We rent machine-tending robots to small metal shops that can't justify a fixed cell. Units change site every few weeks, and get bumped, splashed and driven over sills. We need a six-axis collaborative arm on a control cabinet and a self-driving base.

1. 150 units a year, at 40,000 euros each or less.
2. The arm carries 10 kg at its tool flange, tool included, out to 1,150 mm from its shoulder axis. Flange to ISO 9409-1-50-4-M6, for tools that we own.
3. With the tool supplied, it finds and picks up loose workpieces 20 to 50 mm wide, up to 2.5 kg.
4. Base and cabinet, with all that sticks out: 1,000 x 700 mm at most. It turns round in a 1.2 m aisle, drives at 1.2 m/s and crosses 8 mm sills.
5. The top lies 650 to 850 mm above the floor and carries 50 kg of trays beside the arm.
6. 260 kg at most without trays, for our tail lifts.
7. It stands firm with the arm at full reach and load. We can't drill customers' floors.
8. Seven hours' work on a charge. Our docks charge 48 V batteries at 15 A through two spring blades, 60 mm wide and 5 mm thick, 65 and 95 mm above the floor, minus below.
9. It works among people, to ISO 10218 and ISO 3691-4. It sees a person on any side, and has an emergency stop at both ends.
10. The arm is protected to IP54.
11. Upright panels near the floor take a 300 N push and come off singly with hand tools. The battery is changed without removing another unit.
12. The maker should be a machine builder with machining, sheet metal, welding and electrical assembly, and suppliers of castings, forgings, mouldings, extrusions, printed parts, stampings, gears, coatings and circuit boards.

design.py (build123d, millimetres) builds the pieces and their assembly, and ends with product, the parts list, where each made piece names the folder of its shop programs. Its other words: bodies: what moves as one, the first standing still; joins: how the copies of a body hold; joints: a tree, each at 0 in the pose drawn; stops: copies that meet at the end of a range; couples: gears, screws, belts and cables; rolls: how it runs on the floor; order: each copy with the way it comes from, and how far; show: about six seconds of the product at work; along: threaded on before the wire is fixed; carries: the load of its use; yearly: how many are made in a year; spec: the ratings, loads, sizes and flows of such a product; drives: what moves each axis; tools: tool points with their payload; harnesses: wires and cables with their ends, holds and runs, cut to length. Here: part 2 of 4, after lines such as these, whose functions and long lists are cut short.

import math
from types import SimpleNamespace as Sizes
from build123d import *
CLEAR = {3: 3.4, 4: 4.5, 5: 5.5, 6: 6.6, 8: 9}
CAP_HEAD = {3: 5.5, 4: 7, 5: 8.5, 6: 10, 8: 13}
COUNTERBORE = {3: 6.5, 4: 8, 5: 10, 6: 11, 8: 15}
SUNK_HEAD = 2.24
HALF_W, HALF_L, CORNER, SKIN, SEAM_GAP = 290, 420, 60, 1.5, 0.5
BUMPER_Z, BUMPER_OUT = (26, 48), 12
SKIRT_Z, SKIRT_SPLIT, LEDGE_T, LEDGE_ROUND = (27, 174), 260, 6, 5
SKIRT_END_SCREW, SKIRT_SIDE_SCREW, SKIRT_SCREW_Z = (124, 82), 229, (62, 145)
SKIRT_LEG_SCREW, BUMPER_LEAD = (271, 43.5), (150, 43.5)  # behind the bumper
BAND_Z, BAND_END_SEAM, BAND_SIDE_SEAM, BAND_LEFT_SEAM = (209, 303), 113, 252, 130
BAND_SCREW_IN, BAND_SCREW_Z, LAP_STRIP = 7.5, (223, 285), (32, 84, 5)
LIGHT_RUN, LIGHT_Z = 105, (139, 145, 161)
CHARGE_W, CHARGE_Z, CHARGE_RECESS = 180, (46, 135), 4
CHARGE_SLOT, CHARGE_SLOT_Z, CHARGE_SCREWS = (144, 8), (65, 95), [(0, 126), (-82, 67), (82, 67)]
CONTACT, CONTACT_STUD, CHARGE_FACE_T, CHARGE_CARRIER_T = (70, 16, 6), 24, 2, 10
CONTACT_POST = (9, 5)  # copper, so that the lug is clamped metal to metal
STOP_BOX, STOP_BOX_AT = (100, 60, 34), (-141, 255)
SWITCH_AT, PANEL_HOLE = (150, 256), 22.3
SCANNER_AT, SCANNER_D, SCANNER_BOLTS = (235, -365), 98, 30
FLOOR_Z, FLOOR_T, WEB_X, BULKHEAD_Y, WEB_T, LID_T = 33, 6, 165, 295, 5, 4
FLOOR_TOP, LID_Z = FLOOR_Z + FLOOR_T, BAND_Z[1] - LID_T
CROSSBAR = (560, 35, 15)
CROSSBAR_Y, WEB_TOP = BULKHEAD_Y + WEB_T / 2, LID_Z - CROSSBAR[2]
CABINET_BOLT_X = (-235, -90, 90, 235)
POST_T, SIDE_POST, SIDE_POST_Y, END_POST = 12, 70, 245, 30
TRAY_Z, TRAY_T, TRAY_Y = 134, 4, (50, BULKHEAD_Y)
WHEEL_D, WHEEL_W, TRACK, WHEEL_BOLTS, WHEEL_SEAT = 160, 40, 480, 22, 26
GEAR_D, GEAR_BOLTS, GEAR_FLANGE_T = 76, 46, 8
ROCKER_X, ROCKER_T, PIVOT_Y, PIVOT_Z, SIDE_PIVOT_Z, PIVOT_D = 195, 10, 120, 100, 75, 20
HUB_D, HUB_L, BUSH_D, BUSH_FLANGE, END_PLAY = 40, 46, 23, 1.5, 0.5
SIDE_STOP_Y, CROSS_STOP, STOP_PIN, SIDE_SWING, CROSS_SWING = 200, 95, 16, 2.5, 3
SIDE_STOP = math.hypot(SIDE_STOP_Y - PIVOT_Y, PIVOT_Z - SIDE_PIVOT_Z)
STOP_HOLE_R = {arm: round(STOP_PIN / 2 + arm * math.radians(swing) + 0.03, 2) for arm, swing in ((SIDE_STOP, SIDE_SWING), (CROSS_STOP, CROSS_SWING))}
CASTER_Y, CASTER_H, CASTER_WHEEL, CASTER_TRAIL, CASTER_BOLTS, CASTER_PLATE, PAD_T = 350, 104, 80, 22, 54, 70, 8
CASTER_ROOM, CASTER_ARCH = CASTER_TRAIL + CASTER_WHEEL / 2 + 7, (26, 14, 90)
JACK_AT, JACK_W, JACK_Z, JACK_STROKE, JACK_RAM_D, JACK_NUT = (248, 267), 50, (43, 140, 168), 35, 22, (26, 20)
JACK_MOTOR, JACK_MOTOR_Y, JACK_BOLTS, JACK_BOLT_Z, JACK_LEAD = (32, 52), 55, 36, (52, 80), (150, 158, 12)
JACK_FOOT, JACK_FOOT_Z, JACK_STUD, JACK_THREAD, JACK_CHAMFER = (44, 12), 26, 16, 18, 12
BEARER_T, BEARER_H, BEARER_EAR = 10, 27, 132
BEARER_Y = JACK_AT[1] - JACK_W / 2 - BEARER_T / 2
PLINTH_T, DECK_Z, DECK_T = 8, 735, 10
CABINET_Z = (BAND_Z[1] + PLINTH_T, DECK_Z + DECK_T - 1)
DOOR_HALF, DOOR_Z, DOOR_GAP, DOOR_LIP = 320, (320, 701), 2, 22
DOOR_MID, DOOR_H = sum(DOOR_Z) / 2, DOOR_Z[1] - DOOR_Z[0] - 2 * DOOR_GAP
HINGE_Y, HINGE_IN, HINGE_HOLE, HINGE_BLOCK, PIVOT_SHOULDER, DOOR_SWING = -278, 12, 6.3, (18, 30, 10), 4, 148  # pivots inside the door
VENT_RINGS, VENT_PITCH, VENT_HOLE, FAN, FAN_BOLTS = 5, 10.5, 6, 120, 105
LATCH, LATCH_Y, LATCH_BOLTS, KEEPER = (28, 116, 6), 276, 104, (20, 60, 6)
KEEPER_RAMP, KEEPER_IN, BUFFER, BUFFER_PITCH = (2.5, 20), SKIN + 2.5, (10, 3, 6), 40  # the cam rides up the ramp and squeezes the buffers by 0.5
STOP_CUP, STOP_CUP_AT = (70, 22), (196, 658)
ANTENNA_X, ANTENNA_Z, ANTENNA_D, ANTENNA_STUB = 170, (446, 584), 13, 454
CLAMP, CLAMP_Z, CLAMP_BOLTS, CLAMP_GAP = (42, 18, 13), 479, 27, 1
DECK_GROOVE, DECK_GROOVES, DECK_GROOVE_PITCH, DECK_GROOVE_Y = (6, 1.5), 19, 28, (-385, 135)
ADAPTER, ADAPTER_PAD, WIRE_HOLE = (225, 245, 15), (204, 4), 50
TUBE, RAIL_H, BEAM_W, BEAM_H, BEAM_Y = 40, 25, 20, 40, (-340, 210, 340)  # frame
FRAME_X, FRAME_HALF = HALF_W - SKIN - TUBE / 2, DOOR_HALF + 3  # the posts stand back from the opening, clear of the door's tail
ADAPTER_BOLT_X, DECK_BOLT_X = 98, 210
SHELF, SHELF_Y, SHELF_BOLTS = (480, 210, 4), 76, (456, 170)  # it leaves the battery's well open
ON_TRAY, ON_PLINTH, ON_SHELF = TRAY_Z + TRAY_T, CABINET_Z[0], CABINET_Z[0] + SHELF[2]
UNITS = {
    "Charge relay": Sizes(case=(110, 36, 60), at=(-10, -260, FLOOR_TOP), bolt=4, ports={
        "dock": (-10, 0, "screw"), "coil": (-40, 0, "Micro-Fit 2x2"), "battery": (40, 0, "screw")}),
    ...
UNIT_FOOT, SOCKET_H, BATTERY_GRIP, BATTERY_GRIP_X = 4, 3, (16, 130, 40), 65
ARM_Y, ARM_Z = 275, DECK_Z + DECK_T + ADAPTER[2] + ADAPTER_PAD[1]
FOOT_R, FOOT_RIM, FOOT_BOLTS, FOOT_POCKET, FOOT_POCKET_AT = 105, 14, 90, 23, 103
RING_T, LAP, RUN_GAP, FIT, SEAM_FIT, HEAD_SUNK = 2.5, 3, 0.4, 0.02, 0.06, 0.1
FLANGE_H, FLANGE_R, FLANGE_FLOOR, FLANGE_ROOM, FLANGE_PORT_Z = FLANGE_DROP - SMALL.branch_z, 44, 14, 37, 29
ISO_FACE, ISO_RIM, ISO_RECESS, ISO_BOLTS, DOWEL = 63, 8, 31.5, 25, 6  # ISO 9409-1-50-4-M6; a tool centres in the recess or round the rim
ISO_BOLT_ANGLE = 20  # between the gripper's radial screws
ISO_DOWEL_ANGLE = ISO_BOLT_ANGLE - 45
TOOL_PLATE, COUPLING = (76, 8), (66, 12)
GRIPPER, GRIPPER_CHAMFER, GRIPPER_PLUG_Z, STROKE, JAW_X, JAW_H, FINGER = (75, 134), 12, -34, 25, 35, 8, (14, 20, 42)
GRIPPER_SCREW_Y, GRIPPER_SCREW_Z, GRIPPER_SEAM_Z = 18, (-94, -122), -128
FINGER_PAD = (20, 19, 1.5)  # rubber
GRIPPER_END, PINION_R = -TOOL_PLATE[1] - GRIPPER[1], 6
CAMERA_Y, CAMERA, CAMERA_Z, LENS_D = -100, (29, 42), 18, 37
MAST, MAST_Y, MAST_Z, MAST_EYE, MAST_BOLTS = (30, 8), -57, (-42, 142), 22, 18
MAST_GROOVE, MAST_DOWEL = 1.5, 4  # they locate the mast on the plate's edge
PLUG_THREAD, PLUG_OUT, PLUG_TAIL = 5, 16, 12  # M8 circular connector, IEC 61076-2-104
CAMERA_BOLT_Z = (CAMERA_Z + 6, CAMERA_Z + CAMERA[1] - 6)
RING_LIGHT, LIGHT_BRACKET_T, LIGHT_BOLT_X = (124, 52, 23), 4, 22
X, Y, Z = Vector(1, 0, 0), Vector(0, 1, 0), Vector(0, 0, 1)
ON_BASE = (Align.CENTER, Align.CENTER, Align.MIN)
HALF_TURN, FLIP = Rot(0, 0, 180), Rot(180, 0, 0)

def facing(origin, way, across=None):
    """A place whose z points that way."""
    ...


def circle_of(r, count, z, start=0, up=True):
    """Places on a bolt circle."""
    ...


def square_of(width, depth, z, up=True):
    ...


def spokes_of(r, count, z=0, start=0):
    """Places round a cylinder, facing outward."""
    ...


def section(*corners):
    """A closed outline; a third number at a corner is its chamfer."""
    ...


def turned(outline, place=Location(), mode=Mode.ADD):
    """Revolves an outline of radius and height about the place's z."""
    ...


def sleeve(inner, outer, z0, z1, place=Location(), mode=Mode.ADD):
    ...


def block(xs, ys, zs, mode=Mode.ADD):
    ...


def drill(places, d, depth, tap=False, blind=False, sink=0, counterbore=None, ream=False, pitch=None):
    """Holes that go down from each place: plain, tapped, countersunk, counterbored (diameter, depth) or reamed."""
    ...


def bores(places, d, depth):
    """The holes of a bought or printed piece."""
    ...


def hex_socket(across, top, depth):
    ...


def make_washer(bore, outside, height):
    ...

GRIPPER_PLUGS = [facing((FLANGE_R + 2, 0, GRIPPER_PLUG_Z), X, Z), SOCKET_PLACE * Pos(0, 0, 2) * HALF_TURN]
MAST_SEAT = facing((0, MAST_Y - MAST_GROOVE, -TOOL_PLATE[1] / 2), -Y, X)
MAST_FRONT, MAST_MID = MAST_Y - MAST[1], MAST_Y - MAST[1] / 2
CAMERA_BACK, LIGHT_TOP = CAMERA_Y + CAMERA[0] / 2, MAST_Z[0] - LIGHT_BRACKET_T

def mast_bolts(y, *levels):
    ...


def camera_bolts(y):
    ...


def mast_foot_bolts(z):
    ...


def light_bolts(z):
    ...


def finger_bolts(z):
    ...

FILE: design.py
def make_tool_gland():
    with BuildPart() as gland:
        with BuildSketch():
            RegularPolygon(5.5, 6, major_radius=False)
        extrude(amount=3)
        sleeve(0, 4, -6, 0)
        Hole(1.5)
    return gland.part


def make_tool_socket():
    with BuildPart() as socket:
        sleeve(0, 4, -8, 2 + PLUG_THREAD)
    return socket.part


def make_socket_nut():
    """It locks the socket once its key points along the lead."""
    with BuildPart() as nut:
        with BuildSketch():
            RegularPolygon(5.5, 6, major_radius=False)
            Circle(4, mode=Mode.SUBTRACT)
        extrude(amount=2)
    return nut.part


def make_angled_plug():
    """The moulded end of the gripper's lead; the cable leaves along its x."""
    with BuildPart() as plug:
        turned(section((0, PLUG_THREAD), (4, PLUG_THREAD), (4, 0), (5.5, 0), (5.5, 8), (4, 8), (4, PLUG_OUT + 4.5, 1), (0, PLUG_OUT + 4.5)))
        sleeve(0, 3.2, 0, PLUG_TAIL, facing((0, 0, PLUG_OUT), X, Y))
    return plug.part


def make_tool_plate():
    (width, thick), edge = TOOL_PLATE, MAST_Y - MAST_GROOVE
    with BuildPart() as plate:
        with BuildSketch():
            with Locations((0, (width / 2 + edge) / 2)):
                RectangleRounded(width, width / 2 - edge, 14)
            Circle(ISO_RECESS / 2 + 0.05, mode=Mode.SUBTRACT)
        extrude(amount=-thick)
        drill(circle_of(ISO_BOLTS, 4, 0, ISO_BOLT_ANGLE), CLEAR[6], thick)
        drill(circle_of(ISO_BOLTS, 1, 0, ISO_DOWEL_ANGLE), DOWEL - FIT, thick, ream=True)
        drill(mast_bolts(edge, -thick / 2), 4, 11, tap=True, blind=True)
        drill([MAST_SEAT], MAST_DOWEL - FIT, 7, blind=True, ream=True)
    return plate.part


def coupling_section():
    top, low = -TOOL_PLATE[1], -TOOL_PLATE[1] - COUPLING[1]
    return section((0, low), (COUPLING[0] / 2 - FIT, low, 0.6), (COUPLING[0] / 2 - FIT, top), (ISO_RECESS / 2 - FIT, top), (ISO_RECESS / 2 - FIT, 4, 0.6), (0, 4))


COUPLING_MID = -TOOL_PLATE[1] - COUPLING[1] / 2
COLLAR_SCREWS = spokes_of((GRIPPER[0] - GRIPPER_CHAMFER) / math.sqrt(2), 4, COUPLING_MID, 45)  # on the corners, where a key passes the mast


def make_gripper_coupling():  # inside the gripper's collar
    with BuildPart() as coupling:
        turned(coupling_section())
        drill(circle_of(ISO_BOLTS, 4, -TOOL_PLATE[1] - COUPLING[1], ISO_BOLT_ANGLE, up=False), CLEAR[6], COUPLING[1], counterbore=(COUNTERBORE[6], 7))
        drill(spokes_of(COUPLING[0] / 2 - FIT, 4, COUPLING_MID, 45), 4, 10, tap=True, blind=True)
    return coupling.part


def make_gripper():
    side, top = GRIPPER[0], -TOOL_PLATE[1]
    with BuildPart() as body:
        with BuildSketch(Plane.XY.offset(top)) as plan:
            Rectangle(side, side)
            chamfer(plan.vertices(), GRIPPER_CHAMFER)
        extrude(amount=-GRIPPER[1])
        chamfer(body.edges().group_by(Axis.Z)[0].filter_by(Axis.X), 8)
        sleeve(0, 6, 0, FLANGE_R + 2, facing((0, 0, GRIPPER_PLUG_Z), X, Y))
        sleeve(0, 4, 0, PLUG_THREAD, GRIPPER_PLUGS[0])
        bores([Pos(0, 0, top)], COUPLING[0], COUPLING[1] + 1)
        block((-side, side), (-12.1, 12.1), (GRIPPER_END + 3, GRIPPER_END + 9.2), Mode.SUBTRACT)
        block((-side, side), (-8.1, 8.1), (GRIPPER_END, GRIPPER_END + 3), Mode.SUBTRACT)
        sleeve(0, 3.05, GRIPPER_END, GRIPPER_END + 24.1, mode=Mode.SUBTRACT)
        sleeve(0, 5.05, GRIPPER_END + 17.9, GRIPPER_END + 24.1, mode=Mode.SUBTRACT)
        drill(COLLAR_SCREWS, CLEAR[4], 13, sink=SUNK_HEAD * 4)
        with BuildSketch(Plane.XY.offset(GRIPPER_SEAM_Z)) as seam_line:  # between the case and the jaws' guide
            Rectangle(side + 2, side + 2)
            add(offset(plan.sketch_local, -0.6, mode=Mode.PRIVATE), mode=Mode.SUBTRACT)
        extrude(seam_line.sketch, -0.8, mode=Mode.SUBTRACT)
        for head in [turn * facing((side / 2, way * GRIPPER_SCREW_Y, z), X, Y) for turn in (Location(), HALF_TURN) for way in (-1, 1) for z in GRIPPER_SCREW_Z]:
            sleeve(CAP_HEAD[3] / 2, COUNTERBORE[3] / 2, -2, 0, head, Mode.SUBTRACT)
            bores([head], 2.5, 2)
    return body.part


def make_gripper_pinion():
    with BuildPart() as pinion:
        turned(section((0, 6.2), (PINION_R, 6.2), (PINION_R, 9.1), (3, 9.1), (3, 18), (5, 18), (5, 24), (0, 24)), Pos(0, 0, GRIPPER_END))
    return pinion.part


def make_gripper_jaw():
    """A carriage with its rack; the two racks lie on either side of the pinion."""
    with BuildPart() as jaw:
        block((JAW_X - 10, JAW_X + 10), (-12, 12), (GRIPPER_END - JAW_H, GRIPPER_END - 0.1))
        block((JAW_X - 10, JAW_X + 2), (-8, 8), (GRIPPER_END - 1, GRIPPER_END + 4))
        block((JAW_X - 10, JAW_X + 2), (-12, 12), (GRIPPER_END + 3.1, GRIPPER_END + 6))
        block((-4, JAW_X + 2), (PINION_R + 0.1, 12), (GRIPPER_END + 6.2, GRIPPER_END + 9.1))
        block((JAW_X - 10, JAW_X + 2), (PINION_R + 0.1, 12), (GRIPPER_END + 5, GRIPPER_END + 7))
        bores(finger_bolts(GRIPPER_END - JAW_H), 3, 6.5)
    return jaw.part


FINGER_TOP, FINGER_FOOT = GRIPPER_END - JAW_H, 5


def finger_outline():
    out, inner, low = JAW_X + 10, JAW_X + 10 - FINGER[0], FINGER_TOP - FINGER[2]
    with BuildSketch() as outline:
        add(section((JAW_X - 10, FINGER_TOP), (JAW_X - 10, FINGER_TOP - FINGER_FOOT), (inner + 5, FINGER_TOP - FINGER_FOOT), (inner + 5, low + 26),
                    (inner + 2, low + 22), (inner + 2, low, 1), (out, low, 3), (out, FINGER_TOP)))
        fillet([corner for corner in outline.vertices() if abs(corner.X - inner - 5) < 0.1], 3.5)
    return outline.sketch


def make_finger():
    with BuildPart() as finger:
        extrude(Plane.XZ * finger_outline(), FINGER[1] / 2, both=True)
        drill([spot * FLIP for spot in finger_bolts(FINGER_TOP)], CLEAR[3], FINGER_FOOT)
    return finger.part


FINGER_PAD_PLACE = facing((JAW_X + 12 - FINGER[0], 0, FINGER_TOP - FINGER[2] + 1.5 + FINGER_PAD[0] / 2), -X, Z)


def make_finger_pad():
    with BuildPart() as pad:
        with BuildSketch():
            RectangleRounded(*FINGER_PAD[:2], 2)
        extrude(amount=FINGER_PAD[2])
    return pad.part


def make_camera_mast():
    with BuildPart() as mast:
        with BuildSketch(Plane.XZ.offset(-MAST_Y)) as face:
            with Locations((0, sum(MAST_Z) / 2)):
                Rectangle(MAST[0], MAST_Z[1] - MAST_Z[0])
            fillet(face.vertices().group_by(Axis.Y)[-1], 8)
            with Locations((0, MAST_Z[1] - MAST[0] / 2)):
                Circle(MAST_EYE / 2, mode=Mode.SUBTRACT)
        extrude(amount=MAST[1])
        block((-MAST[0], MAST[0]), (MAST_Y - MAST_GROOVE, MAST_Y), (-TOOL_PLATE[1] - FIT, FIT), Mode.SUBTRACT)
        drill([MAST_SEAT * Pos(0, 0, MAST[1] - MAST_GROOVE)], MAST_DOWEL + FIT, MAST[1], ream=True)
        drill(mast_bolts(MAST_FRONT, -TOOL_PLATE[1] / 2), CLEAR[4], MAST[1])
        drill(mast_bolts(MAST_FRONT, *CAMERA_BOLT_Z), CLEAR[3], MAST[1])
        drill(mast_foot_bolts(MAST_Z[0]), 3, 8, tap=True, blind=True)
    return mast.part


def make_camera_block():
    with BuildPart() as spacer:
        block((-MAST[0] / 2, MAST[0] / 2), (CAMERA_BACK, MAST_FRONT), (CAMERA_Z, CAMERA_Z + CAMERA[1]))
        fillet(spacer.edges().filter_by(Axis.Y), 2)
        drill(camera_bolts(MAST_FRONT), CLEAR[3], MAST_FRONT - CAMERA_BACK)
    return spacer.part


def make_camera():
    with BuildPart() as camera:
        with BuildSketch(Plane.XY.offset(CAMERA_Z)):
            with Locations((0, CAMERA_Y)):
                RectangleRounded(CAMERA[0], CAMERA[0], 1.5)
        extrude(amount=CAMERA[1])
        bores(camera_bolts(CAMERA_BACK), 3, 8)
        bores([Pos(0, CAMERA_Y, CAMERA_Z) * FLIP], 25.4, 4)  # C-mount
    return camera.part


def make_lens():
    r = LENS_D / 2
    with BuildPart() as lens:
        turned(section((0, 3.5), (12.7, 3.5), (12.7, 0), (14, 0), (14, -8), (12, -8), (12, -14), (r, -14, 1.5), (r, -30), (r - 1, -30), (r - 1, -33),
                       (r, -33), (r, -58, 1), (r - 4, -58), (r - 5, -55), (0, -55)))
    return lens.part


def make_light_bracket():
    with BuildPart() as bracket:
        with BuildSketch(Plane.XY.offset(LIGHT_TOP)):
            with Locations((0, MAST_MID)):
                RectangleRounded(2 * LIGHT_BOLT_X + 14, 18, 4)
        extrude(amount=LIGHT_BRACKET_T)
        drill(mast_foot_bolts(LIGHT_TOP), CLEAR[3], LIGHT_BRACKET_T, sink=SUNK_HEAD * 3)
        drill(light_bolts(MAST_Z[0]), CLEAR[4], LIGHT_BRACKET_T)
    return bracket.part


def make_ring_light():
    outer, inner, high = RING_LIGHT[0] / 2, RING_LIGHT[1] / 2, RING_LIGHT[2]
    with BuildPart() as light:
        turned(section((inner, 0), (outer, 0, 1), (outer, -7), (outer - 0.6, -7.5), (outer, -8), (outer, -high, 1), (outer - 4, -high), (outer - 4, 1 - high),
                       (inner + 3, 1 - high), (inner + 3, -high), (inner, -high)), Pos(0, CAMERA_Y, LIGHT_TOP))
        bores(light_bolts(LIGHT_TOP), 4, 10)
    return light.part


# ================================================================ base and cabinet: skin
FRONT = Plane.XZ.offset(HALF_L)  # x and z as in the product
SIDE = Plane.YZ.offset(HALF_W)  # y and z as in the product
EVERYWHERE = (-2 * HALF_L, 2 * HALF_L)


def plan(inset):
    """The robot's outline seen from above, that far inside the skin."""
    with BuildSketch() as outline:
        RectangleRounded(2 * (HALF_W - inset), 2 * (HALF_L - inset), CORNER - inset)
    return outline.sketch


def wall(xs, ys, zs, inset=0, thick=SKIN):
    """The stretch of the upright skin that lies within these limits."""
    with BuildSketch(Plane.XY.offset(zs[0])) as strip:
        add(plan(inset))
        add(plan(inset + thick), mode=Mode.SUBTRACT)
        with Locations((sum(xs) / 2, sum(ys) / 2)):
            Rectangle(xs[1] - xs[0], ys[1] - ys[0], mode=Mode.INTERSECT)
    extrude(strip.sketch, zs[1] - zs[0])


def on_front(x, z, inset=0):
    return facing((x, inset - HALF_L, z), -Y, X)


def on_side(y, z, inset=0, side=1):
    return facing((side * (HALF_W - inset), y, z), X * side, Y)


def skirt_end():
    wall(EVERYWHERE, (EVERYWHERE[0], -SKIRT_SPLIT - SEAM_GAP), SKIRT_Z)
    bores([on_front(side * SKIRT_END_SCREW[0], SKIRT_END_SCREW[1]) for side in (-1, 1)], CLEAR[4], SKIN)
    bores([on_side(-SKIRT_LEG_SCREW[0], SKIRT_LEG_SCREW[1], side=side) for side in (-1, 1)], CLEAR[4], SKIN)
    bores([on_front(*BUMPER_LEAD)], 7, SKIN)
    low, mid, top = LIGHT_Z
    for side in (-1, 1):
        for face, corner, way in ((FRONT, side * HALF_W, -side), (Plane.YZ.offset(side * HALF_W), -HALF_L, 1)):
            extrude(face * light_wing(corner, way), 2 * SKIN, both=True, mode=Mode.SUBTRACT)
        block((side * (HALF_W - CORNER), side * HALF_W), (-HALF_L, CORNER - HALF_L), (mid, top), Mode.SUBTRACT)


def light_wing(corner, way, play=0):
    """The hooked end of a corner light, on the flat beside the corner."""
    low, mid, top = LIGHT_Z[0] + play, LIGHT_Z[1] + play, LIGHT_Z[2] - play
    end = LIGHT_RUN - 7 * play
    return section(*[(corner + way * run, z) for run, z in ((CORNER, top), (end, top), (end - 11, low), (LIGHT_RUN - 27 + play, low), (LIGHT_RUN - 32 + play, mid), (CORNER, mid))])


def make_front_skirt():
    with BuildPart() as skirt:
        skirt_end()
        with BuildSketch(FRONT) as window:
            with Locations((0, sum(CHARGE_Z) / 2)):
                Rectangle(CHARGE_W, CHARGE_Z[1] - CHARGE_Z[0])
            fillet(window.vertices().group_by(Axis.Y)[-1], 10)
        extrude(amount=-SKIN, mode=Mode.SUBTRACT)
    return skirt.part


def make_rear_skirt():
    with BuildPart() as skirt:
        skirt_end()
    return skirt.part


SIDE_SKIRT_SCREWS = [on_side(side * SKIRT_SIDE_SCREW, z) for side in (-1, 1) for z in SKIRT_SCREW_Z]


def make_side_skirt():
    with BuildPart() as skirt:
        wall((0, EVERYWHERE[1]), (SEAM_GAP - SKIRT_SPLIT, SKIRT_SPLIT - SEAM_GAP), (FLOOR_Z, SKIRT_Z[1]))
        bores(SIDE_SKIRT_SCREWS, CLEAR[4], SKIN)
    return skirt.part


POST_IN = SKIN + POST_T / 2
LEDGE_SCREWS = [Pos(side * x, y, SKIRT_Z[1] + LEDGE_T) for side in (-1, 1) for x, y in ((HALF_W - POST_IN - 2, -SIDE_POST_Y), (SKIRT_END_SCREW[0], POST_IN + 2 - HALF_L))]


def make_ledge():
    """Half of the floor of the scanner slot, with the skirt's rounded shoulder."""
    with BuildPart() as ledge:
        extrude(Plane.XY.offset(SKIRT_Z[1]) * plan(0), LEDGE_T)
        fillet(ledge.edges().group_by(Axis.Z)[-1], LEDGE_ROUND)
        with BuildSketch(Plane.XY.offset(SKIRT_Z[1])):
            RectangleRounded(2 * (WEB_X + WEB_T + 3), 2 * (BULKHEAD_Y + WEB_T + 3), 6)
        extrude(amount=LEDGE_T, mode=Mode.SUBTRACT)
        split(bisect_by=Plane.XZ.offset(SEAM_GAP / 2), keep=Keep.TOP)
        drill(LEDGE_SCREWS, CLEAR[3], LEDGE_T, sink=SUNK_HEAD * 3)
    return ledge.part


def make_bumper():
    with BuildPart() as bumper:
        wall(EVERYWHERE, EVERYWHERE, BUMPER_Z, -BUMPER_OUT, BUMPER_OUT)
        fillet([edge for face in bumper.faces().filter_by(Axis.Z) for edge in face.outer_wire().edges()], 8)
        split(bisect_by=Plane.XZ.offset(SKIRT_SPLIT + 2), keep=Keep.TOP)
        # Its dead ends are notched, so that a key reaches the skirt's screws
        bores([on_side(-SKIRT_LEG_SCREW[0], SKIRT_LEG_SCREW[1], -BUMPER_OUT - 1, side) for side in (-1, 1)], 10, BUMPER_OUT + 2)
    return bumper.part


def make_light_diffuser():
    low, mid, top, play = *LIGHT_Z, 0.3
    with BuildPart() as diffuser:
        wall((HALF_W - LIGHT_RUN - 4, HALF_W), (-HALF_L, LIGHT_RUN + 4 - HALF_L), (low - 4, top + 4), SKIN, 2.5)
        wall((HALF_W - CORNER, HALF_W + 1), (-HALF_L - 1, CORNER - HALF_L), (mid + play, top - play))
        extrude(FRONT * light_wing(HALF_W, -1, play), SKIN, dir=Y)
        extrude(SIDE * light_wing(-HALF_L, 1, play), SKIN, dir=-X)
    return diffuser.part


def make_light_strip():
    with BuildPart() as strip:
        wall((HALF_W - LIGHT_RUN + 5, HALF_W), (-HALF_L, LIGHT_RUN - 5 - HALF_L), (LIGHT_Z[1] + 2, LIGHT_Z[2] - 2), SKIN + 2.5, 4)
    return strip.part


CHARGE_PLATE = (CHARGE_W + 16, CHARGE_Z[1] - CHARGE_Z[0] + 10)
CARRIER_IN = CHARGE_RECESS + CHARGE_FACE_T
BRACKET_IN, LUG_IN = CARRIER_IN + CHARGE_CARRIER_T, CARRIER_IN + CONTACT[2] + CONTACT_POST[1]
CONTACT_STUDS = [(side * CONTACT_STUD, z) for side, z in zip((-1, 1), CHARGE_SLOT_Z)]


def make_charging_face():
    with BuildPart() as face:
        with BuildSketch(FRONT.offset(-CHARGE_RECESS)):
            with Locations((0, sum(CHARGE_Z) / 2)):
                RectangleRounded(*CHARGE_PLATE, 5)
            with Locations(*[(0, z) for z in CHARGE_SLOT_Z]):
                SlotOverall(*CHARGE_SLOT, mode=Mode.SUBTRACT)
            with Locations(*CHARGE_SCREWS):
                Circle(CLEAR[4] / 2, mode=Mode.SUBTRACT)
        extrude(amount=-CHARGE_FACE_T)
    return face.part


def make_contact_carrier():
    with BuildPart() as carrier:
        with BuildSketch(FRONT.offset(-CARRIER_IN)):
            with Locations((0, sum(CHARGE_Z) / 2)):
                RectangleRounded(*CHARGE_PLATE, 5)
        extrude(amount=-CHARGE_CARRIER_T)
        with BuildSketch(FRONT.offset(-CARRIER_IN)):
            with Locations(*[(0, z) for z in CHARGE_SLOT_Z]):
                SlotOverall(CONTACT[0] + 0.4, CONTACT[1] + 0.4)
        extrude(amount=-CONTACT[2], mode=Mode.SUBTRACT)
        for holes, d in ((CHARGE_SCREWS, CLEAR[4]), (CONTACT_STUDS, CONTACT_POST[0] + 0.5)):
            drill([on_front(x, z, CARRIER_IN) for x, z in holes], d, CHARGE_CARRIER_T)
    return carrier.part


def make_charging_contact():
    with BuildPart() as contact:
        with BuildSketch():
            SlotOverall(*CONTACT[:2])
        extrude(amount=-CONTACT[2])
        drill([Pos(CONTACT_STUD, 0)], 4, CONTACT[2], tap=True)
    return contact.part


BAND_SCREWS = [spot for z in BAND_SCREW_Z for spot in (on_front(BAND_END_SEAM + BAND_SCREW_IN, z), on_side(-BAND_SIDE_SEAM - BAND_SCREW_IN, z))]


def make_scanner_cover():
    with BuildPart() as cover:
        wall((BAND_END_SEAM + SEAM_GAP, EVERYWHERE[1]), (EVERYWHERE[0], -BAND_SIDE_SEAM - SEAM_GAP), BAND_Z)
        bores(BAND_SCREWS, CLEAR[4], SKIN)
    return cover.part


def make_front_band():
    with BuildPart() as band:
        wall((EVERYWHERE[0], BAND_END_SEAM - SEAM_GAP), (EVERYWHERE[0], -BAND_LEFT_SEAM - SEAM_GAP), BAND_Z)
        with BuildSketch(FRONT):
            with Locations(STOP_BOX_AT):
                RectangleRounded(STOP_BOX[0] - 6, STOP_BOX[1] - 5, 2)
        extrude(amount=-SKIN, mode=Mode.SUBTRACT)
    return band.part


def make_rear_band():
    with BuildPart() as band:
        wall((EVERYWHERE[0], BAND_END_SEAM - SEAM_GAP), (EVERYWHERE[0], BAND_SIDE_SEAM - SEAM_GAP), BAND_Z)
    return band.part


def make_side_band():
    with BuildPart() as band:
        wall((EVERYWHERE[0], 0), (SEAM_GAP - BAND_LEFT_SEAM, BAND_SIDE_SEAM - SEAM_GAP), BAND_Z)
        bores([on_side(*SWITCH_AT, side=-1)], PANEL_HOLE, SKIN)
    return band.part


def make_lap_strip():  # behind the seams of the scanner covers
    with BuildPart() as strip:
        with BuildSketch():
            RectangleRounded(*LAP_STRIP[:2], 2)
        extrude(amount=-LAP_STRIP[2])
        drill([Pos(BAND_SCREW_IN, z - sum(BAND_SCREW_Z) / 2) for z in BAND_SCREW_Z], 4, LAP_STRIP[2], tap=True)
    return strip.part


def make_stop_box():
    with BuildPart() as box:
        with BuildSketch():
            RectangleRounded(*STOP_BOX[:2], 4)
            RectangleRounded(STOP_BOX[0] - 4, STOP_BOX[1] - 4, 2, mode=Mode.SUBTRACT)
        extrude(amount=STOP_BOX[2])
    return box.part


def make_stop_box_floor():
    with BuildPart() as floor:
        with BuildSketch():
            RectangleRounded(*STOP_BOX[:2], 4)
            Circle(PANEL_HOLE / 2, mode=Mode.SUBTRACT)
        extrude(amount=-SKIN)
    return floor.part


def make_stop_cup():
    return make_washer(STOP_CUP[0] - 3, STOP_CUP[0], STOP_CUP[1])


def make_stop_cup_floor():
    with BuildPart() as floor:
        sleeve(PANEL_HOLE / 2, STOP_CUP[0] / 2, -SKIN, 0)
    return floor.part


BUTTON_BACK = 38


def make_stop_button(head):
    with BuildPart() as button:
        turned(section((0, -BUTTON_BACK), (10, -BUTTON_BACK), (10, -12), (11, -12), (11, 0), (14.5, 0), (14.5, 7), (10, 7), (10, 12), (head / 2, 12), (head / 2, 23), (0, 23)))
        fillet(button.edges().sort_by(Axis.Z)[-1], 4)
    return button.part


def make_main_switch():
    with BuildPart() as switch:
        turned(section((0, -BUTTON_BACK), (10, -BUTTON_BACK), (10, -12), (11, -12), (11, 0), (20, 0), (20, 3, 1), (0, 3)))
        block((-4, 4), (-17, 17), (3, 10))
    return switch.part


def make_panel_nut():
    with BuildPart() as nut:
        with BuildSketch():
            RegularPolygon(14, 8, major_radius=False)
            Circle(11, mode=Mode.SUBTRACT)
        extrude(amount=6)
    return nut.part


SCANNER_PLACES = [turn * Pos(*SCANNER_AT) for turn in (Location(), HALF_TURN)]


def scanner_bolts(z):
    return circle_of(SCANNER_BOLTS, 3, z, 90)


def make_scanner():
    r, low = SCANNER_D / 2, SKIRT_Z[1] + LEDGE_T + 2
    with BuildPart() as scanner:
        turned(section((0, low), (r, low, 1), (r, low + 8), (r - 7, BAND_Z[0] + 3), (r - 2, BAND_Z[0] + 3), (r - 2, LID_Z, 2), (0, LID_Z)))
        bores(scanner_bolts(LID_Z), 4, 10)
    return scanner.part


def cabinet_half():
    wall(EVERYWHERE, (EVERYWHERE[0], 0), CABINET_Z)
    block(EVERYWHERE, (-DOOR_HALF, DOOR_HALF), DOOR_Z, Mode.SUBTRACT)
    bores([on_front(*STOP_CUP_AT)], STOP_CUP[0] - 3, SKIN)  # a stop button at each end


CLAMP_SCREWS = [(side * ANTENNA_X + way * CLAMP_BOLTS / 2, CLAMP_Z) for side in (1, -1) for way in (-1, 1)]


def make_front_skin():
    with BuildPart() as skin:
        cabinet_half()
        bores([on_front(side * ANTENNA_X, ANTENNA_STUB) for side in (-1, 1)], 8.2, SKIN)
        bores([on_front(x, z) for x, z in CLAMP_SCREWS], CLEAR[4], SKIN)
    return skin.part


def make_rear_skin():
    with BuildPart() as skin:
        cabinet_half()
    return skin.part


ANTENNA_OUT = CLAMP[2] + CLAMP_GAP / 2


def make_antenna():
    """z = 0 at the elbow, whose socket passes through the skin."""
    with BuildPart() as antenna:
        sleeve(0, ANTENNA_D / 2, ANTENNA_Z[0] - ANTENNA_STUB, ANTENNA_Z[1] - ANTENNA_STUB)
        fillet(antenna.edges().sort_by(Axis.Z)[-1], 4)
        sleeve(0, 4, 0, ANTENNA_OUT + 8, facing((0, 0, 0), Y, X))
    return antenna.part


def make_antenna_clamp():
    """One of the two like halves; z = 0 is its back."""
    with BuildPart() as half:
        with BuildSketch():
            RectangleRounded(*CLAMP[:2], 3)
            with GridLocations(CLAMP_BOLTS, 1, 2, 1):
                Circle(CLEAR[4] / 2, mode=Mode.SUBTRACT)
        extrude(amount=CLAMP[2])
        with Locations((0, 0, ANTENNA_OUT)):
            Cylinder(ANTENNA_D / 2, CLAMP[1], rotation=(90, 0, 0), mode=Mode.SUBTRACT)
        bores([Pos(way * CLAMP_BOLTS / 2, 0) * FLIP for way in (-1, 1)], COUNTERBORE[4], 5)
    return half.part


def make_door():
    """z = 0 is the outer face, and x runs from the pivots to the latch."""
    half = DOOR_H / 2
    with BuildPart() as door:
        with BuildSketch(Plane.YZ) as channel:
            with Locations((0, -DOOR_LIP / 2)):
                Rectangle(DOOR_H, DOOR_LIP)
            with Locations((0, -DOOR_LIP / 2 - SKIN)):
                Rectangle(DOOR_H - 2 * SKIN, DOOR_LIP, mode=Mode.SUBTRACT)
            fillet([corner for corner in channel.vertices() if abs(corner.Y + SKIN) < 0.1], SKIN)
            fillet(channel.vertices().group_by(Axis.Y)[-1], 2 * SKIN)
        extrude(amount=DOOR_HALF - DOOR_GAP, both=True)
        with BuildSketch():
            Circle(VENT_HOLE / 2)
            for ring in range(1, VENT_RINGS + 1):
                with PolarLocations(ring * VENT_PITCH, 6 * ring):
                    Circle(VENT_HOLE / 2)
            with GridLocations(FAN_BOLTS, FAN_BOLTS, 2, 2):
                Circle(CLEAR[3] / 2)
            with Locations((LATCH_Y, 0)):
                RectangleRounded(20.5, 90.5, 2)
                with GridLocations(1, LATCH_BOLTS, 1, 2):
                    Circle(CLEAR[3] / 2)
        extrude(amount=-SKIN, mode=Mode.SUBTRACT)
        bores([facing((HINGE_Y, side * half, -HINGE_IN), Y * side, X) for side in (-1, 1)], HINGE_HOLE, SKIN)
    return door.part


LATCH_SCREWS = [Pos(0, side * LATCH_BOLTS / 2) * FLIP for side in (-1, 1)]
CAM_IN, CAM_T = KEEPER_IN + KEEPER[2], 3
CAM_SCREW = Pos(0, 0, -CAM_IN - CAM_T) * FLIP


def make_latch():
    with BuildPart() as latch:
        with BuildSketch():
            RectangleRounded(*LATCH[:2], 3)
        extrude(amount=LATCH[2])
        chamfer(latch.edges().group_by(Axis.Z)[-1], 1)
        with BuildSketch(Plane.XY.offset(LATCH[2])):  # the gaps round the swing handle and its push button
            with Locations((0, 10)):
                RectangleRounded(19, 74, 3)
                RectangleRounded(17, 72, 2, mode=Mode.SUBTRACT)
            with Locations((0, -39)):
                Circle(8)
                Circle(7, mode=Mode.SUBTRACT)
        extrude(amount=-2, mode=Mode.SUBTRACT)
        with BuildSketch():
            RectangleRounded(20, 90, 2)
        extrude(amount=0.1 - CAM_IN)
        bores([Pos(0, 0, 1)], 12.1, CAM_IN + 1)
        bores(LATCH_SCREWS, 3, 5.2)
    return latch.part


def make_latch_spindle():
    with BuildPart() as spindle:
        sleeve(0, 6, -CAM_IN, 0.9)
        block((-4, 4), (-4, 4), (0.2 - CAM_IN - CAM_T, -CAM_IN))
        bores([CAM_SCREW], 4, 9)
    return spindle.part


def make_latch_cam():
    with BuildPart() as cam:
        with BuildSketch(Plane.XY.offset(-CAM_IN)):
            with Locations((15, 0)):
                SlotCenterToCenter(30, 20)
            Rectangle(8.1, 8.1, mode=Mode.SUBTRACT)
        extrude(amount=-CAM_T)
    return cam.part


def make_fan():
    with BuildPart() as fan:
        with BuildSketch():
            RectangleRounded(FAN, FAN, 6)
            Circle(FAN / 2 - 3, mode=Mode.SUBTRACT)
            Circle(21)
        extrude(amount=-25)
        with BuildSketch(Plane.XY.offset(-22)):
            with PolarLocations(39, 7):
                Rectangle(39, 14)
        extrude(amount=-3)
        bores(square_of(FAN_BOLTS, FAN_BOLTS, 0), 3, 10)
    return fan.part


def make_hinge_block():
    with BuildPart() as seat:
        with BuildSketch():
            RectangleRounded(*HINGE_BLOCK[:2], 2)
        extrude(amount=HINGE_BLOCK[2])
        drill([Pos(0, 0, HINGE_BLOCK[2])], 5, HINGE_BLOCK[2], tap=True)
    return seat.part


def make_door_pivot():
    seat, tip = -PIVOT_SHOULDER, -PIVOT_SHOULDER - 8
    with BuildPart() as screw:
        turned(section((0, tip), (2.5, tip, 0.5), (2.5, seat), (3, seat), (3, 0), (5, 0), (5, 4.5, 0.5), (0, 4.5)))
        hex_socket(3, 4.5, 2.5)
    return screw.part


ADAPTER_BOLTS = [(side * ADAPTER_BOLT_X, y) for side in (-1, 1) for y in BEAM_Y[1:]]
DECK_BOLTS = [(side * DECK_BOLT_X, y) for side in (-1, 1) for y in BEAM_Y]


def make_deck():
    with BuildPart() as deck:
        with BuildSketch():
            add(plan(SKIN + SEAM_GAP))
            with Locations((0, ARM_Y)):
                Circle(WIRE_HOLE / 2, mode=Mode.SUBTRACT)
        extrude(amount=DECK_T)
        with BuildSketch(Plane.XY.offset(DECK_T)):
            with Locations((0, sum(DECK_GROOVE_Y) / 2)):
                with GridLocations(DECK_GROOVE_PITCH, 1, DECK_GROOVES, 1):
                    SlotCenterToCenter(DECK_GROOVE_Y[1] - DECK_GROOVE_Y[0], DECK_GROOVE[0], rotation=90)
        extrude(amount=-DECK_GROOVE[1], mode=Mode.SUBTRACT)
        drill([Pos(x, y, DECK_T) for x, y in ADAPTER_BOLTS], CLEAR[8], DECK_T)
        drill([Pos(x, y, DECK_T) for x, y in DECK_BOLTS], CLEAR[6], DECK_T, sink=SUNK_HEAD * 6)
    return deck.part


def make_adapter_plate():
    top = ADAPTER[2] + ADAPTER_PAD[1]
    with BuildPart() as plate:
        with BuildSketch():
            RectangleRounded(*ADAPTER[:2], 2)
        extrude(amount=ADAPTER[2])
        Cylinder(ADAPTER_PAD[0] / 2, top, align=ON_BASE)
        Hole(WIRE_HOLE / 2)
        drill([Pos(x, y - ARM_Y, ADAPTER[2]) for x, y in ADAPTER_BOLTS], CLEAR[8], ADAPTER[2], counterbore=(COUNTERBORE[8], 8.5))
        drill(circle_of(FOOT_BOLTS, 4, top, 45), 8, top, tap=True)
        drill(circle_of(FOOT_BOLTS, 2, top), DOWEL - FIT, top, ream=True)
    return plate.part


# ================================================================ cabinet frame
CABINET_BOLTS = [(x, side * CROSSBAR_Y) for side in (-1, 1) for x in CABINET_BOLT_X]


def unit_bolts(name, z=UNIT_FOOT):
    width, depth, _ = UNITS[name].case
    return square_of(width + 3 * UNITS[name].bolt, depth - 20, z)


def tap_for_units(level, thick):
    for name, unit in UNITS.items():
        if unit.at[2] == level:
            drill([Pos(unit.at) * spot for spot in unit_bolts(name, 0)], unit.bolt, thick, tap=True)


def make_unit(name):
    unit = UNITS[name]
    width, depth, high = unit.case
    with BuildPart() as case:
        with BuildSketch():
            RectangleRounded(width, depth, 3)
        extrude(amount=high)
        Box(width + 6 * unit.bolt, depth - 6, UNIT_FOOT, align=ON_BASE)
        with Locations(*[(x, y, high) for x, y, _ in unit.ports.values()]):
            Box(22, 15, SOCKET_H, align=ON_BASE)
        bores(unit_bolts(name), CLEAR[unit.bolt], UNIT_FOOT)
    return case.part


def make_battery():
    """Two people lift it by its handles, one at each door, straight up into the cabinet."""
    (width, length, high), top = BATTERY_GRIP, UNITS["Battery"].case[2]
    with BuildPart() as battery:
        add(make_unit("Battery"))
        with Locations(*[(side * BATTERY_GRIP_X, -10, top) for side in (-1, 1)]):
            Box(width, length, high, align=ON_BASE)
            Box(width, length - 20, high - 10, align=ON_BASE, mode=Mode.SUBTRACT)
        fillet(battery.edges().group_by(Axis.Z)[-1], 4)
    return battery.part


TIE_MOUNT = (19, 4.5)


def make_tie_mount():
    """The bundle lies along x."""
    with BuildPart() as mount:
        Box(TIE_MOUNT[0], TIE_MOUNT[0], 1.5, align=ON_BASE)
        Box(9, 5, TIE_MOUNT[1], align=ON_BASE)
        block((-2.5, 2.5), (-3, 3), (1.5, 3.3), Mode.SUBTRACT)
    return mount.part


def make_plinth():
    top = CABINET_Z[0]
    with BuildPart() as plinth:
        with BuildSketch(Plane.XY.offset(top)):
            add(plan(5))
            RectangleRounded(430, 550, 20, mode=Mode.SUBTRACT)
            with Locations(*CABINET_BOLTS):
                Circle(CLEAR[8] / 2, mode=Mode.SUBTRACT)
            with Locations(*[place * spot for place in SCANNER_PLACES for spot in scanner_bolts(0)]):
                Circle(5.5, mode=Mode.SUBTRACT)  # a key reaches the scanners' screws from inside the cabinet
        extrude(amount=-PLINTH_T)
        drill([Pos(0, SHELF_Y) * spot for spot in square_of(*SHELF_BOLTS, top)], 5, PLINTH_T, tap=True)
        tap_for_units(ON_PLINTH, PLINTH_T)
    return plinth.part


def box_tube(width, high, thick, length):
    with BuildSketch() as tube:
        RectangleRounded(width, high, 2 * thick)
        RectangleRounded(width - 2 * thick, high - 2 * thick, thick, mode=Mode.SUBTRACT)
    extrude(tube.sketch, length)


def make_frame_post():
    with BuildPart() as post:
        box_tube(TUBE, TUBE, 2, DECK_Z - CABINET_Z[0])
    return post.part

def make_frame_rail():
    with BuildPart() as rail:
        box_tube(TUBE, RAIL_H, 3, 2 * FRAME_HALF)
    return rail.part


def make_deck_beam():
    with BuildPart() as beam:
        Box(2 * FRAME_X - TUBE, BEAM_W, BEAM_H, align=ON_BASE)
        for x, d in ((ADAPTER_BOLT_X, 8), (DECK_BOLT_X, 6)):
            drill([Pos(side * x, 0, BEAM_H) for side in (-1, 1)], d, 2.5 * d + 1, tap=True, blind=True)
    return beam.part


KEEPER_PLACE = Pos(FRAME_HALF - KEEPER[0] / 2, 0, -KEEPER_IN - KEEPER[2])
BUFFER_SEATS = [Pos(0, side * BUFFER_PITCH / 2, KEEPER[2]) for side in (-1, 1)]


def make_door_keeper():
    half, (rise, slope) = KEEPER[0] / 2, KEEPER_RAMP
    with BuildPart() as keeper:
        outline = section((-half, rise), (rise / math.tan(math.radians(slope)) - half, 0), (half, 0), (half, KEEPER[2]), (-half, KEEPER[2]))
        extrude(Plane.XZ * outline, KEEPER[1] / 2, both=True)
        bores(BUFFER_SEATS, BUFFER[2], KEEPER[2])
    return keeper.part


def make_door_buffer():
    head, high, stem, tip = BUFFER[0] / 2, BUFFER[1], BUFFER[2] / 2 + 0.15, 0.5 - KEEPER[2]
    with BuildPart() as buffer:
        turned(section((0, tip), (stem, tip, 0.6), (stem, 0), (head, 0), (head, high, 1), (0, high)))
    return buffer.part


def make_shelf():
    with BuildPart() as shelf:
        with BuildSketch(Plane.XY.offset(CABINET_Z[0])):
            with Locations((0, SHELF_Y)):
                RectangleRounded(*SHELF[:2], 5)
                with GridLocations(*SHELF_BOLTS, 2, 2):
                    Circle(CLEAR[5] / 2, mode=Mode.SUBTRACT)
        extrude(amount=SHELF[2])
        tap_for_units(ON_SHELF, SHELF[2])
    return shelf.part


# ================================================================ chassis and running gear
def make_floor_plate():
    with BuildPart() as floor:
        with BuildSketch(Plane.XY.offset(FLOOR_Z)):
            add(plan(SKIN + SEAM_GAP))
            with GridLocations(2 * ROCKER_X, 2 * CASTER_Y, 2, 2):
                Circle(CASTER_ROOM, mode=Mode.SUBTRACT)
            with GridLocations(2 * HALF_W, 2 * HALF_L, 2, 2):
                Rectangle(2 * (HALF_W - WEB_X), 2 * (HALF_L - CASTER_Y), mode=Mode.SUBTRACT)
            with GridLocations(2 * JACK_AT[0], 2 * JACK_AT[1], 2, 2):
                Circle(JACK_FOOT[0] / 2 + 2, mode=Mode.SUBTRACT)
            with GridLocations(TRACK, 1, 2, 1):
                RectangleRounded(134, WHEEL_D + 10, 8, mode=Mode.SUBTRACT)
        extrude(amount=FLOOR_T)
        tap_for_units(FLOOR_TOP, FLOOR_T)
    return floor.part


def make_web():
    """x is the product's y, and y its height."""
    with BuildPart() as web:
        with BuildSketch():
            with Locations((0, (FLOOR_TOP + WEB_TOP) / 2)):
                Rectangle(2 * BULKHEAD_Y, WEB_TOP - FLOOR_TOP)
            with Locations((0, WHEEL_D / 2 + 2)):
                RectangleRounded(76, 100, 6, mode=Mode.SUBTRACT)
            with Locations((-150, 225), (150, 225)):
                RectangleRounded(200, 84, 15, mode=Mode.SUBTRACT)
            with Locations((SIDE_STOP_Y, PIVOT_Z)):
                Circle(STOP_HOLE_R[SIDE_STOP], mode=Mode.SUBTRACT)
            for end in (-1, 1):
                with Locations((end * BEARER_Y, FLOOR_TOP)):
                    Rectangle(BEARER_T + 0.4, 2 * BEARER_H + 0.4, mode=Mode.SUBTRACT)
                with Locations((end * BULKHEAD_Y, FLOOR_TOP)):
                    RectangleRounded(2 * CASTER_ARCH[1], 2 * (CASTER_ARCH[2] - FLOOR_TOP), 6, mode=Mode.SUBTRACT)
                with Locations((end * JACK_LEAD[0], JACK_LEAD[1])):
                    Circle(JACK_LEAD[2] / 2, mode=Mode.SUBTRACT)
        extrude(amount=WEB_T)
        drill([Pos(PIVOT_Y, SIDE_PIVOT_Z, WEB_T)], PIVOT_D + 0.2, WEB_T)
    return web.part


WINDOW_X, WINDOW_Z = 130, (142, 275)


def make_bulkhead():
    side, wing, under = WEB_X + WEB_T, CROSSBAR[0] / 2, BAND_Z[0] + 6
    with BuildPart() as bulkhead:
        with BuildSketch():
            Polygon((0, FLOOR_TOP), (side, FLOOR_TOP), (side, under), (wing, WEB_TOP - 30), (wing, WEB_TOP), (0, WEB_TOP), align=None)
            with Locations((WINDOW_X, sum(WINDOW_Z) / 2)):
                RectangleRounded(54, WINDOW_Z[1] - WINDOW_Z[0], 10, mode=Mode.SUBTRACT)
            with Locations((side, FLOOR_TOP)):
                RectangleRounded(2 * CASTER_ARCH[0], 2 * (CASTER_ARCH[2] - FLOOR_TOP), 6, mode=Mode.SUBTRACT)
            mirror(about=Plane.YZ)
            with Locations(*[(side * CROSS_STOP, PIVOT_Z) for side in (-1, 0, 1)]):
                Circle(18, mode=Mode.SUBTRACT)  # ways in for the cross rocker's axle and stop pin
        extrude(amount=WEB_T)
    return bulkhead.part


def make_pivot_lug():
    with BuildPart() as lug:
        with BuildSketch() as outline:
            Polygon((-40, FLOOR_TOP), (CROSS_STOP + 35, FLOOR_TOP), (CROSS_STOP + 24, PIVOT_Z + 24), (-22, PIVOT_Z + 24), align=None)
            fillet(outline.vertices().group_by(Axis.Y)[-1], 12)
            with Locations((CROSS_STOP, PIVOT_Z)):
                Circle(STOP_HOLE_R[CROSS_STOP], mode=Mode.SUBTRACT)
        extrude(amount=WEB_T)
        drill([Pos(0, PIVOT_Z, WEB_T)], PIVOT_D + 0.2, WEB_T)
    return lug.part


def jack_bolts(y):
    return [facing((side * JACK_BOLTS / 2, y, z), -Y, X) for side in (-1, 1) for z in JACK_BOLT_Z]


def make_jack_bearer():
    """It runs under both webs and side rockers, with an ear for a jack at each end; y is its height."""
    ear, tip, low = JACK_AT[0] - JACK_W / 2 - 2, JACK_AT[0] + JACK_W / 2 + 2, FLOOR_TOP + BEARER_H
    with BuildPart() as bearer:
        with BuildSketch() as outline:
            Polygon((0, FLOOR_TOP), (tip, FLOOR_TOP), (tip, BEARER_EAR), (ear, BEARER_EAR), (ear - 4, low), (0, low), align=None)
            fillet([corner for corner in outline.vertices() if corner.X > 0 and corner.Y > FLOOR_TOP], 6)
            mirror(about=Plane.YZ)
        extrude(amount=BEARER_T)
        drill([Pos(side * JACK_AT[0] + spot.position.X, spot.position.Z, BEARER_T) for side in (-1, 1) for spot in jack_bolts(0)], CLEAR[6], BEARER_T)
    return bearer.part


JACK_NUT_Z, JACK_RAM_Z = JACK_Z[1] - 10 - JACK_NUT[1], JACK_FOOT_Z + JACK_FOOT[1]
JACK_BACK = JACK_MOTOR_Y + JACK_MOTOR[0] / 2 + 4


def make_jack():
    """Column, gear case and motor; the ram's axis is z, and the motor hangs behind the bearer's ear."""
    half, (low, neck, top), guide = JACK_W / 2, JACK_Z, JACK_NUT[0] / 2 + 0.05
    with BuildPart() as jack:
        block((-half, half), (-half, half), (low, neck))
        chamfer(jack.edges().filter_by(Axis.Z).group_by(Axis.Y)[-1], JACK_CHAMFER)  # toward the caster
        with BuildSketch(Plane.XY.offset(neck)):
            with Locations((0, (half - JACK_BACK) / 2)):
                RectangleRounded(JACK_W, half + JACK_BACK, 4)
        extrude(amount=top - neck)
        sleeve(0, JACK_MOTOR[0] / 2, neck - JACK_MOTOR[1], neck, Pos(0, -JACK_MOTOR_Y))
        sleeve(0, JACK_RAM_D / 2 + 0.05, low, JACK_NUT_Z, mode=Mode.SUBTRACT)
        block((-guide, guide), (-guide, guide), (JACK_NUT_Z - JACK_STROKE, JACK_NUT_Z + JACK_NUT[1]), Mode.SUBTRACT)
        bores(jack_bolts(-half), 6, JACK_THREAD)
    return jack.part


def make_jack_ram():
    with BuildPart() as ram:
        sleeve(0, JACK_RAM_D / 2, JACK_RAM_Z, JACK_NUT_Z)
        with Locations((0, 0, JACK_NUT_Z)):
            Box(JACK_NUT[0], JACK_NUT[0], JACK_NUT[1], align=ON_BASE)
        bores([Pos(0, 0, JACK_RAM_Z) * FLIP], 10, JACK_STUD + 4)
    return ram.part


def make_jack_foot():
    with BuildPart() as foot:
        turned(section((0, JACK_FOOT_Z), (JACK_FOOT[0] / 2, JACK_FOOT_Z, 1), (JACK_FOOT[0] / 2, JACK_RAM_Z, 4), (5, JACK_RAM_Z), (5, JACK_RAM_Z + JACK_STUD, 1), (0, JACK_RAM_Z + JACK_STUD)))
    return foot.part


def make_crossbar():
    with BuildPart() as bar:
        Box(*CROSSBAR, align=ON_BASE)
        drill([Pos(x, 0, CROSSBAR[2]) for x in CABINET_BOLT_X], 8, CROSSBAR[2], tap=True)
    return bar.part


def make_tray():
    with BuildPart() as tray:
        block((-WEB_X, WEB_X), TRAY_Y, (TRAY_Z, ON_TRAY))
        tap_for_units(ON_TRAY, TRAY_T)
    return tray.part


def skirt_post(width, screws):
    """y = 0 is the face that the skirt lies on."""
    with BuildPart() as post:
        block((-width / 2, width / 2), (0, POST_T), (FLOOR_TOP, SKIRT_Z[1]))
        drill([facing((x, 0, z), -Y, X) for x, z in screws], 4, POST_T, tap=True)
        drill([Pos(0, POST_T / 2 + 2, SKIRT_Z[1])], 3, 8, tap=True, blind=True)
    return post.part


def make_side_post():
    screws = [(SIDE_POST_Y - SKIRT_SIDE_SCREW, z) for z in SKIRT_SCREW_Z] + [(SKIRT_LEG_SCREW[0] - SIDE_POST_Y, SKIRT_LEG_SCREW[1])]
    return skirt_post(SIDE_POST, [(side * x, z) for side in (-1, 1) for x, z in screws])


def make_end_post():
    return skirt_post(END_POST, [(0, SKIRT_END_SCREW[1])])


def make_charging_bracket():
    with BuildPart() as bracket:
        with BuildSketch(FRONT.offset(-BRACKET_IN)):
            with Locations((0, FLOOR_TOP)):
                Rectangle(CHARGE_PLATE[0], CHARGE_Z[1] + 5 - FLOOR_TOP, align=(Align.CENTER, Align.MIN))
            with Locations((0, sum(CHARGE_SLOT_Z) / 2 + 2)):
                RectangleRounded(140, 64, 8, mode=Mode.SUBTRACT)
        extrude(amount=-WEB_T)
        drill([on_front(x, z, BRACKET_IN) for x, z in CHARGE_SCREWS], 4, WEB_T, tap=True)
    return bracket.part


def make_lid():
    with BuildPart() as lid:
        with BuildSketch(Plane.XY.offset(LID_Z)):
            add(plan(SKIN))
            RectangleRounded(2 * WEB_X, 550, 20, mode=Mode.SUBTRACT)
            with Locations(*CABINET_BOLTS):
                Circle(CLEAR[8] / 2, mode=Mode.SUBTRACT)
        extrude(amount=LID_T)
        drill([place * spot for place in SCANNER_PLACES for spot in scanner_bolts(BAND_Z[1])], CLEAR[4], LID_T, sink=SUNK_HEAD * 4)
    return lid.part


PAD_TOP = CASTER_H + PAD_T


def make_side_rocker():
    """x is the product's y, and y its height."""
    axle, pad = WHEEL_D / 2, CASTER_Y - CASTER_PLATE / 2
    with BuildPart() as rocker:
        with BuildSketch(Plane.XY.offset(-ROCKER_T / 2)):
            Polygon((0, axle - 30), (PIVOT_Y + 20, SIDE_PIVOT_Z - 30), (BEARER_Y - 15, PIVOT_Z - 24), (pad - 45, PIVOT_Z - 16), (pad - 6, PAD_TOP),
                    (pad + CASTER_PLATE, PAD_TOP), (pad + CASTER_PLATE, PAD_TOP + 16), (pad - 20, PIVOT_Z + 38), (0, PIVOT_Z + 34), align=None)
            with Locations((0, axle)):
                Circle(GEAR_BOLTS + 10)
                Circle(GEAR_D / 2 + 0.2, mode=Mode.SUBTRACT)
            with Locations((PIVOT_Y, SIDE_PIVOT_Z)):
                Circle(HUB_D / 2 + 0.1, mode=Mode.SUBTRACT)
        extrude(amount=ROCKER_T)
        drill([Pos(0, axle) * spot for spot in circle_of(GEAR_BOLTS, 6, ROCKER_T / 2)], 6, ROCKER_T, tap=True)
        drill([Pos(SIDE_STOP_Y, PIVOT_Z, ROCKER_T / 2)], STOP_PIN - FIT, ROCKER_T, ream=True)
    return rocker.part


def make_cross_rocker():
    pad = ROCKER_X - CASTER_PLATE / 2
    with BuildPart() as rocker:
        with BuildSketch(Plane.XY.offset(-ROCKER_T / 2)):
            Polygon((0, PIVOT_Z - 34), (pad - 40, PIVOT_Z - 18), (pad - 6, PAD_TOP), (pad + CASTER_PLATE, PAD_TOP),
                    (pad + CASTER_PLATE, PAD_TOP + 14), (pad - 20, PIVOT_Z + 34), (0, PIVOT_Z + 34), align=None)
            mirror(about=Plane.YZ)
            with Locations((0, PIVOT_Z)):
                Circle(HUB_D / 2 + 0.1, mode=Mode.SUBTRACT)
        extrude(amount=ROCKER_T)
        drill([Pos(CROSS_STOP, PIVOT_Z, ROCKER_T / 2)], STOP_PIN - FIT, ROCKER_T, ream=True)
    return rocker.part


def make_caster_pad():
    with BuildPart() as pad:
        with BuildSketch(Plane.XY.offset(CASTER_H)):
            RectangleRounded(CASTER_PLATE, CASTER_PLATE, 5)
        extrude(amount=PAD_T)
        drill(square_of(CASTER_BOLTS, CASTER_BOLTS, PAD_TOP), CLEAR[6], PAD_T)
    return pad.part


def hub_section():
    return section((BUSH_D / 2, -HUB_L / 2, 0.5), (HUB_D / 2, -HUB_L / 2, 0.5), (HUB_D / 2, HUB_L / 2, 0.5), (BUSH_D / 2, HUB_L / 2, 0.5))


def make_rocker_hub():
    with BuildPart() as hub:
        turned(hub_section())
    return hub.part


def make_rocker_bush():
    with BuildPart() as bush:
        turned(section((PIVOT_D / 2 + FIT, -15, 0.3), (BUSH_D / 2 + 2 * FIT, -15, 0.5), (BUSH_D / 2 + 2 * FIT, 0), (15, 0), (15, BUSH_FLANGE), (PIVOT_D / 2 + FIT, BUSH_FLANGE, 0.5)))
    return bush.part


HUB_HALF = HUB_L / 2 + BUSH_FLANGE + END_PLAY
SIDE_AXLE, CROSS_AXLE = 2 * (ROCKER_X + HUB_HALF), 2 * (HUB_HALF + WEB_T)


def axle_section(length):
    r = PIVOT_D / 2
    return section((0, -length / 2), (r, -length / 2, 1), (r, length / 2, 1), (0, length / 2))


def make_axle(length):
    with BuildPart() as axle:
        turned(axle_section(length))
        drill([turn * Pos(0, 0, length / 2) for turn in (Location(), FLIP)], 8, 16, tap=True, blind=True)
    return axle.part


MOTOR_PORTS = {"motor": -95, "feedback": -130}


def make_wheel_motor():
    """z = 0 is the rocker's outer face; the sockets look along y."""
    with BuildPart() as motor:
        turned(section((0, -26), (GEAR_D / 2, -26, 1), (GEAR_D / 2, 0), (GEAR_BOLTS + 7, 0), (GEAR_BOLTS + 7, GEAR_FLANGE_T), (GEAR_D / 2, GEAR_FLANGE_T),
                       (GEAR_D / 2, WHEEL_SEAT - 4), (30.1, WHEEL_SEAT - 4), (30.1, 5), (0, 5)))
        with BuildSketch(Plane.XY.offset(-26)) as frame:
            Rectangle(60, 60)
            chamfer(frame.vertices(), 8)
        extrude(amount=-125)
        with Locations(*[(0, 30, z) for z in MOTOR_PORTS.values()]):
            Box(20, 2 * SOCKET_H, 20)
        bores(circle_of(GEAR_BOLTS, 6, GEAR_FLANGE_T), CLEAR[6], GEAR_FLANGE_T)
    return motor.part


def make_wheel_motor_output():
    with BuildPart() as flange:
        turned(section((0, 5.1), (30, 5.1), (30, WHEEL_SEAT), (12, WHEEL_SEAT), (12, WHEEL_SEAT + 5, 0.5), (0, WHEEL_SEAT + 5)))
        bores(circle_of(WHEEL_BOLTS, 6, WHEEL_SEAT), 6, 12)
    return flange.part


WHEEL_MID = TRACK / 2 - ROCKER_X - ROCKER_T / 2


def make_drive_wheel():
    low, high, rim = WHEEL_MID - WHEEL_W / 2, WHEEL_MID + WHEEL_W / 2, WHEEL_D / 2 - 20
    with BuildPart() as wheel:
        turned(section((12.05, WHEEL_SEAT), (rim, WHEEL_SEAT), (rim, low), (WHEEL_D / 2, low, 3), (WHEEL_D / 2, high, 3), (rim, high), (rim, WHEEL_SEAT + 8), (12.05, WHEEL_SEAT + 8)))
        bores(circle_of(WHEEL_BOLTS, 6, WHEEL_SEAT + 8), CLEAR[6], 8)
    return wheel.part


def make_caster_plate():
    with BuildPart() as plate:
        with BuildSketch(Plane.XY.offset(CASTER_H)):
            RectangleRounded(CASTER_PLATE, CASTER_PLATE, 5)
        extrude(amount=-9)
        sleeve(0, 12, CASTER_H - 18, CASTER_H - 9)
        bores(square_of(CASTER_BOLTS, CASTER_BOLTS, CASTER_H), 6, 9)
    return plate.part


CASTER_AXLE = facing((0, CASTER_TRAIL, CASTER_WHEEL / 2), X, Y)


def make_caster_fork():
    crown = CASTER_H - 21
    with BuildPart() as fork:
        with BuildSketch(Plane.YZ):
            Polygon((-18, crown), (CASTER_TRAIL - 8, CASTER_WHEEL / 2 - 6), (CASTER_TRAIL + 10, CASTER_WHEEL / 2), (20, crown), align=None)
            with Locations((CASTER_TRAIL, CASTER_WHEEL / 2)):
                Circle(11)
        extrude(amount=21, both=True)
        block((-16.2, 16.2), (-50, 50), (0, crown), Mode.SUBTRACT)
        turned(section((0, crown), (30, crown), (30, CASTER_H - 9.1), (12.05, CASTER_H - 9.1), (12.05, CASTER_H - 18.1), (0, CASTER_H - 18.1)))
        sleeve(0, 6, -21, 21, CASTER_AXLE)
    return fork.part


def make_caster_wheel():
    with BuildPart() as wheel:
        turned(section((6.05, -16), (CASTER_WHEEL / 2, -16, 2), (CASTER_WHEEL / 2, 16, 2), (6.05, 16)))
    return wheel.part


# ================================================================ where each copy goes, in the order of assembly
PLACES, BODIES, JOINS = {}, {"chassis": []}, []
JOINTS, COUPLES, DRIVES, STOPS, WHEELS, TERMINALS, TIES = [], [], [], [], [], [], {}


def join(a, b, how):
    JOINS.append([a, b, how])


def hinge(name, on, moves, place, **words):
    JOINTS.append({"name": name, "type": "hinge", "on": on, "moves": moves, "at": place.position, "axis": Plane(place).z_dir, **words})
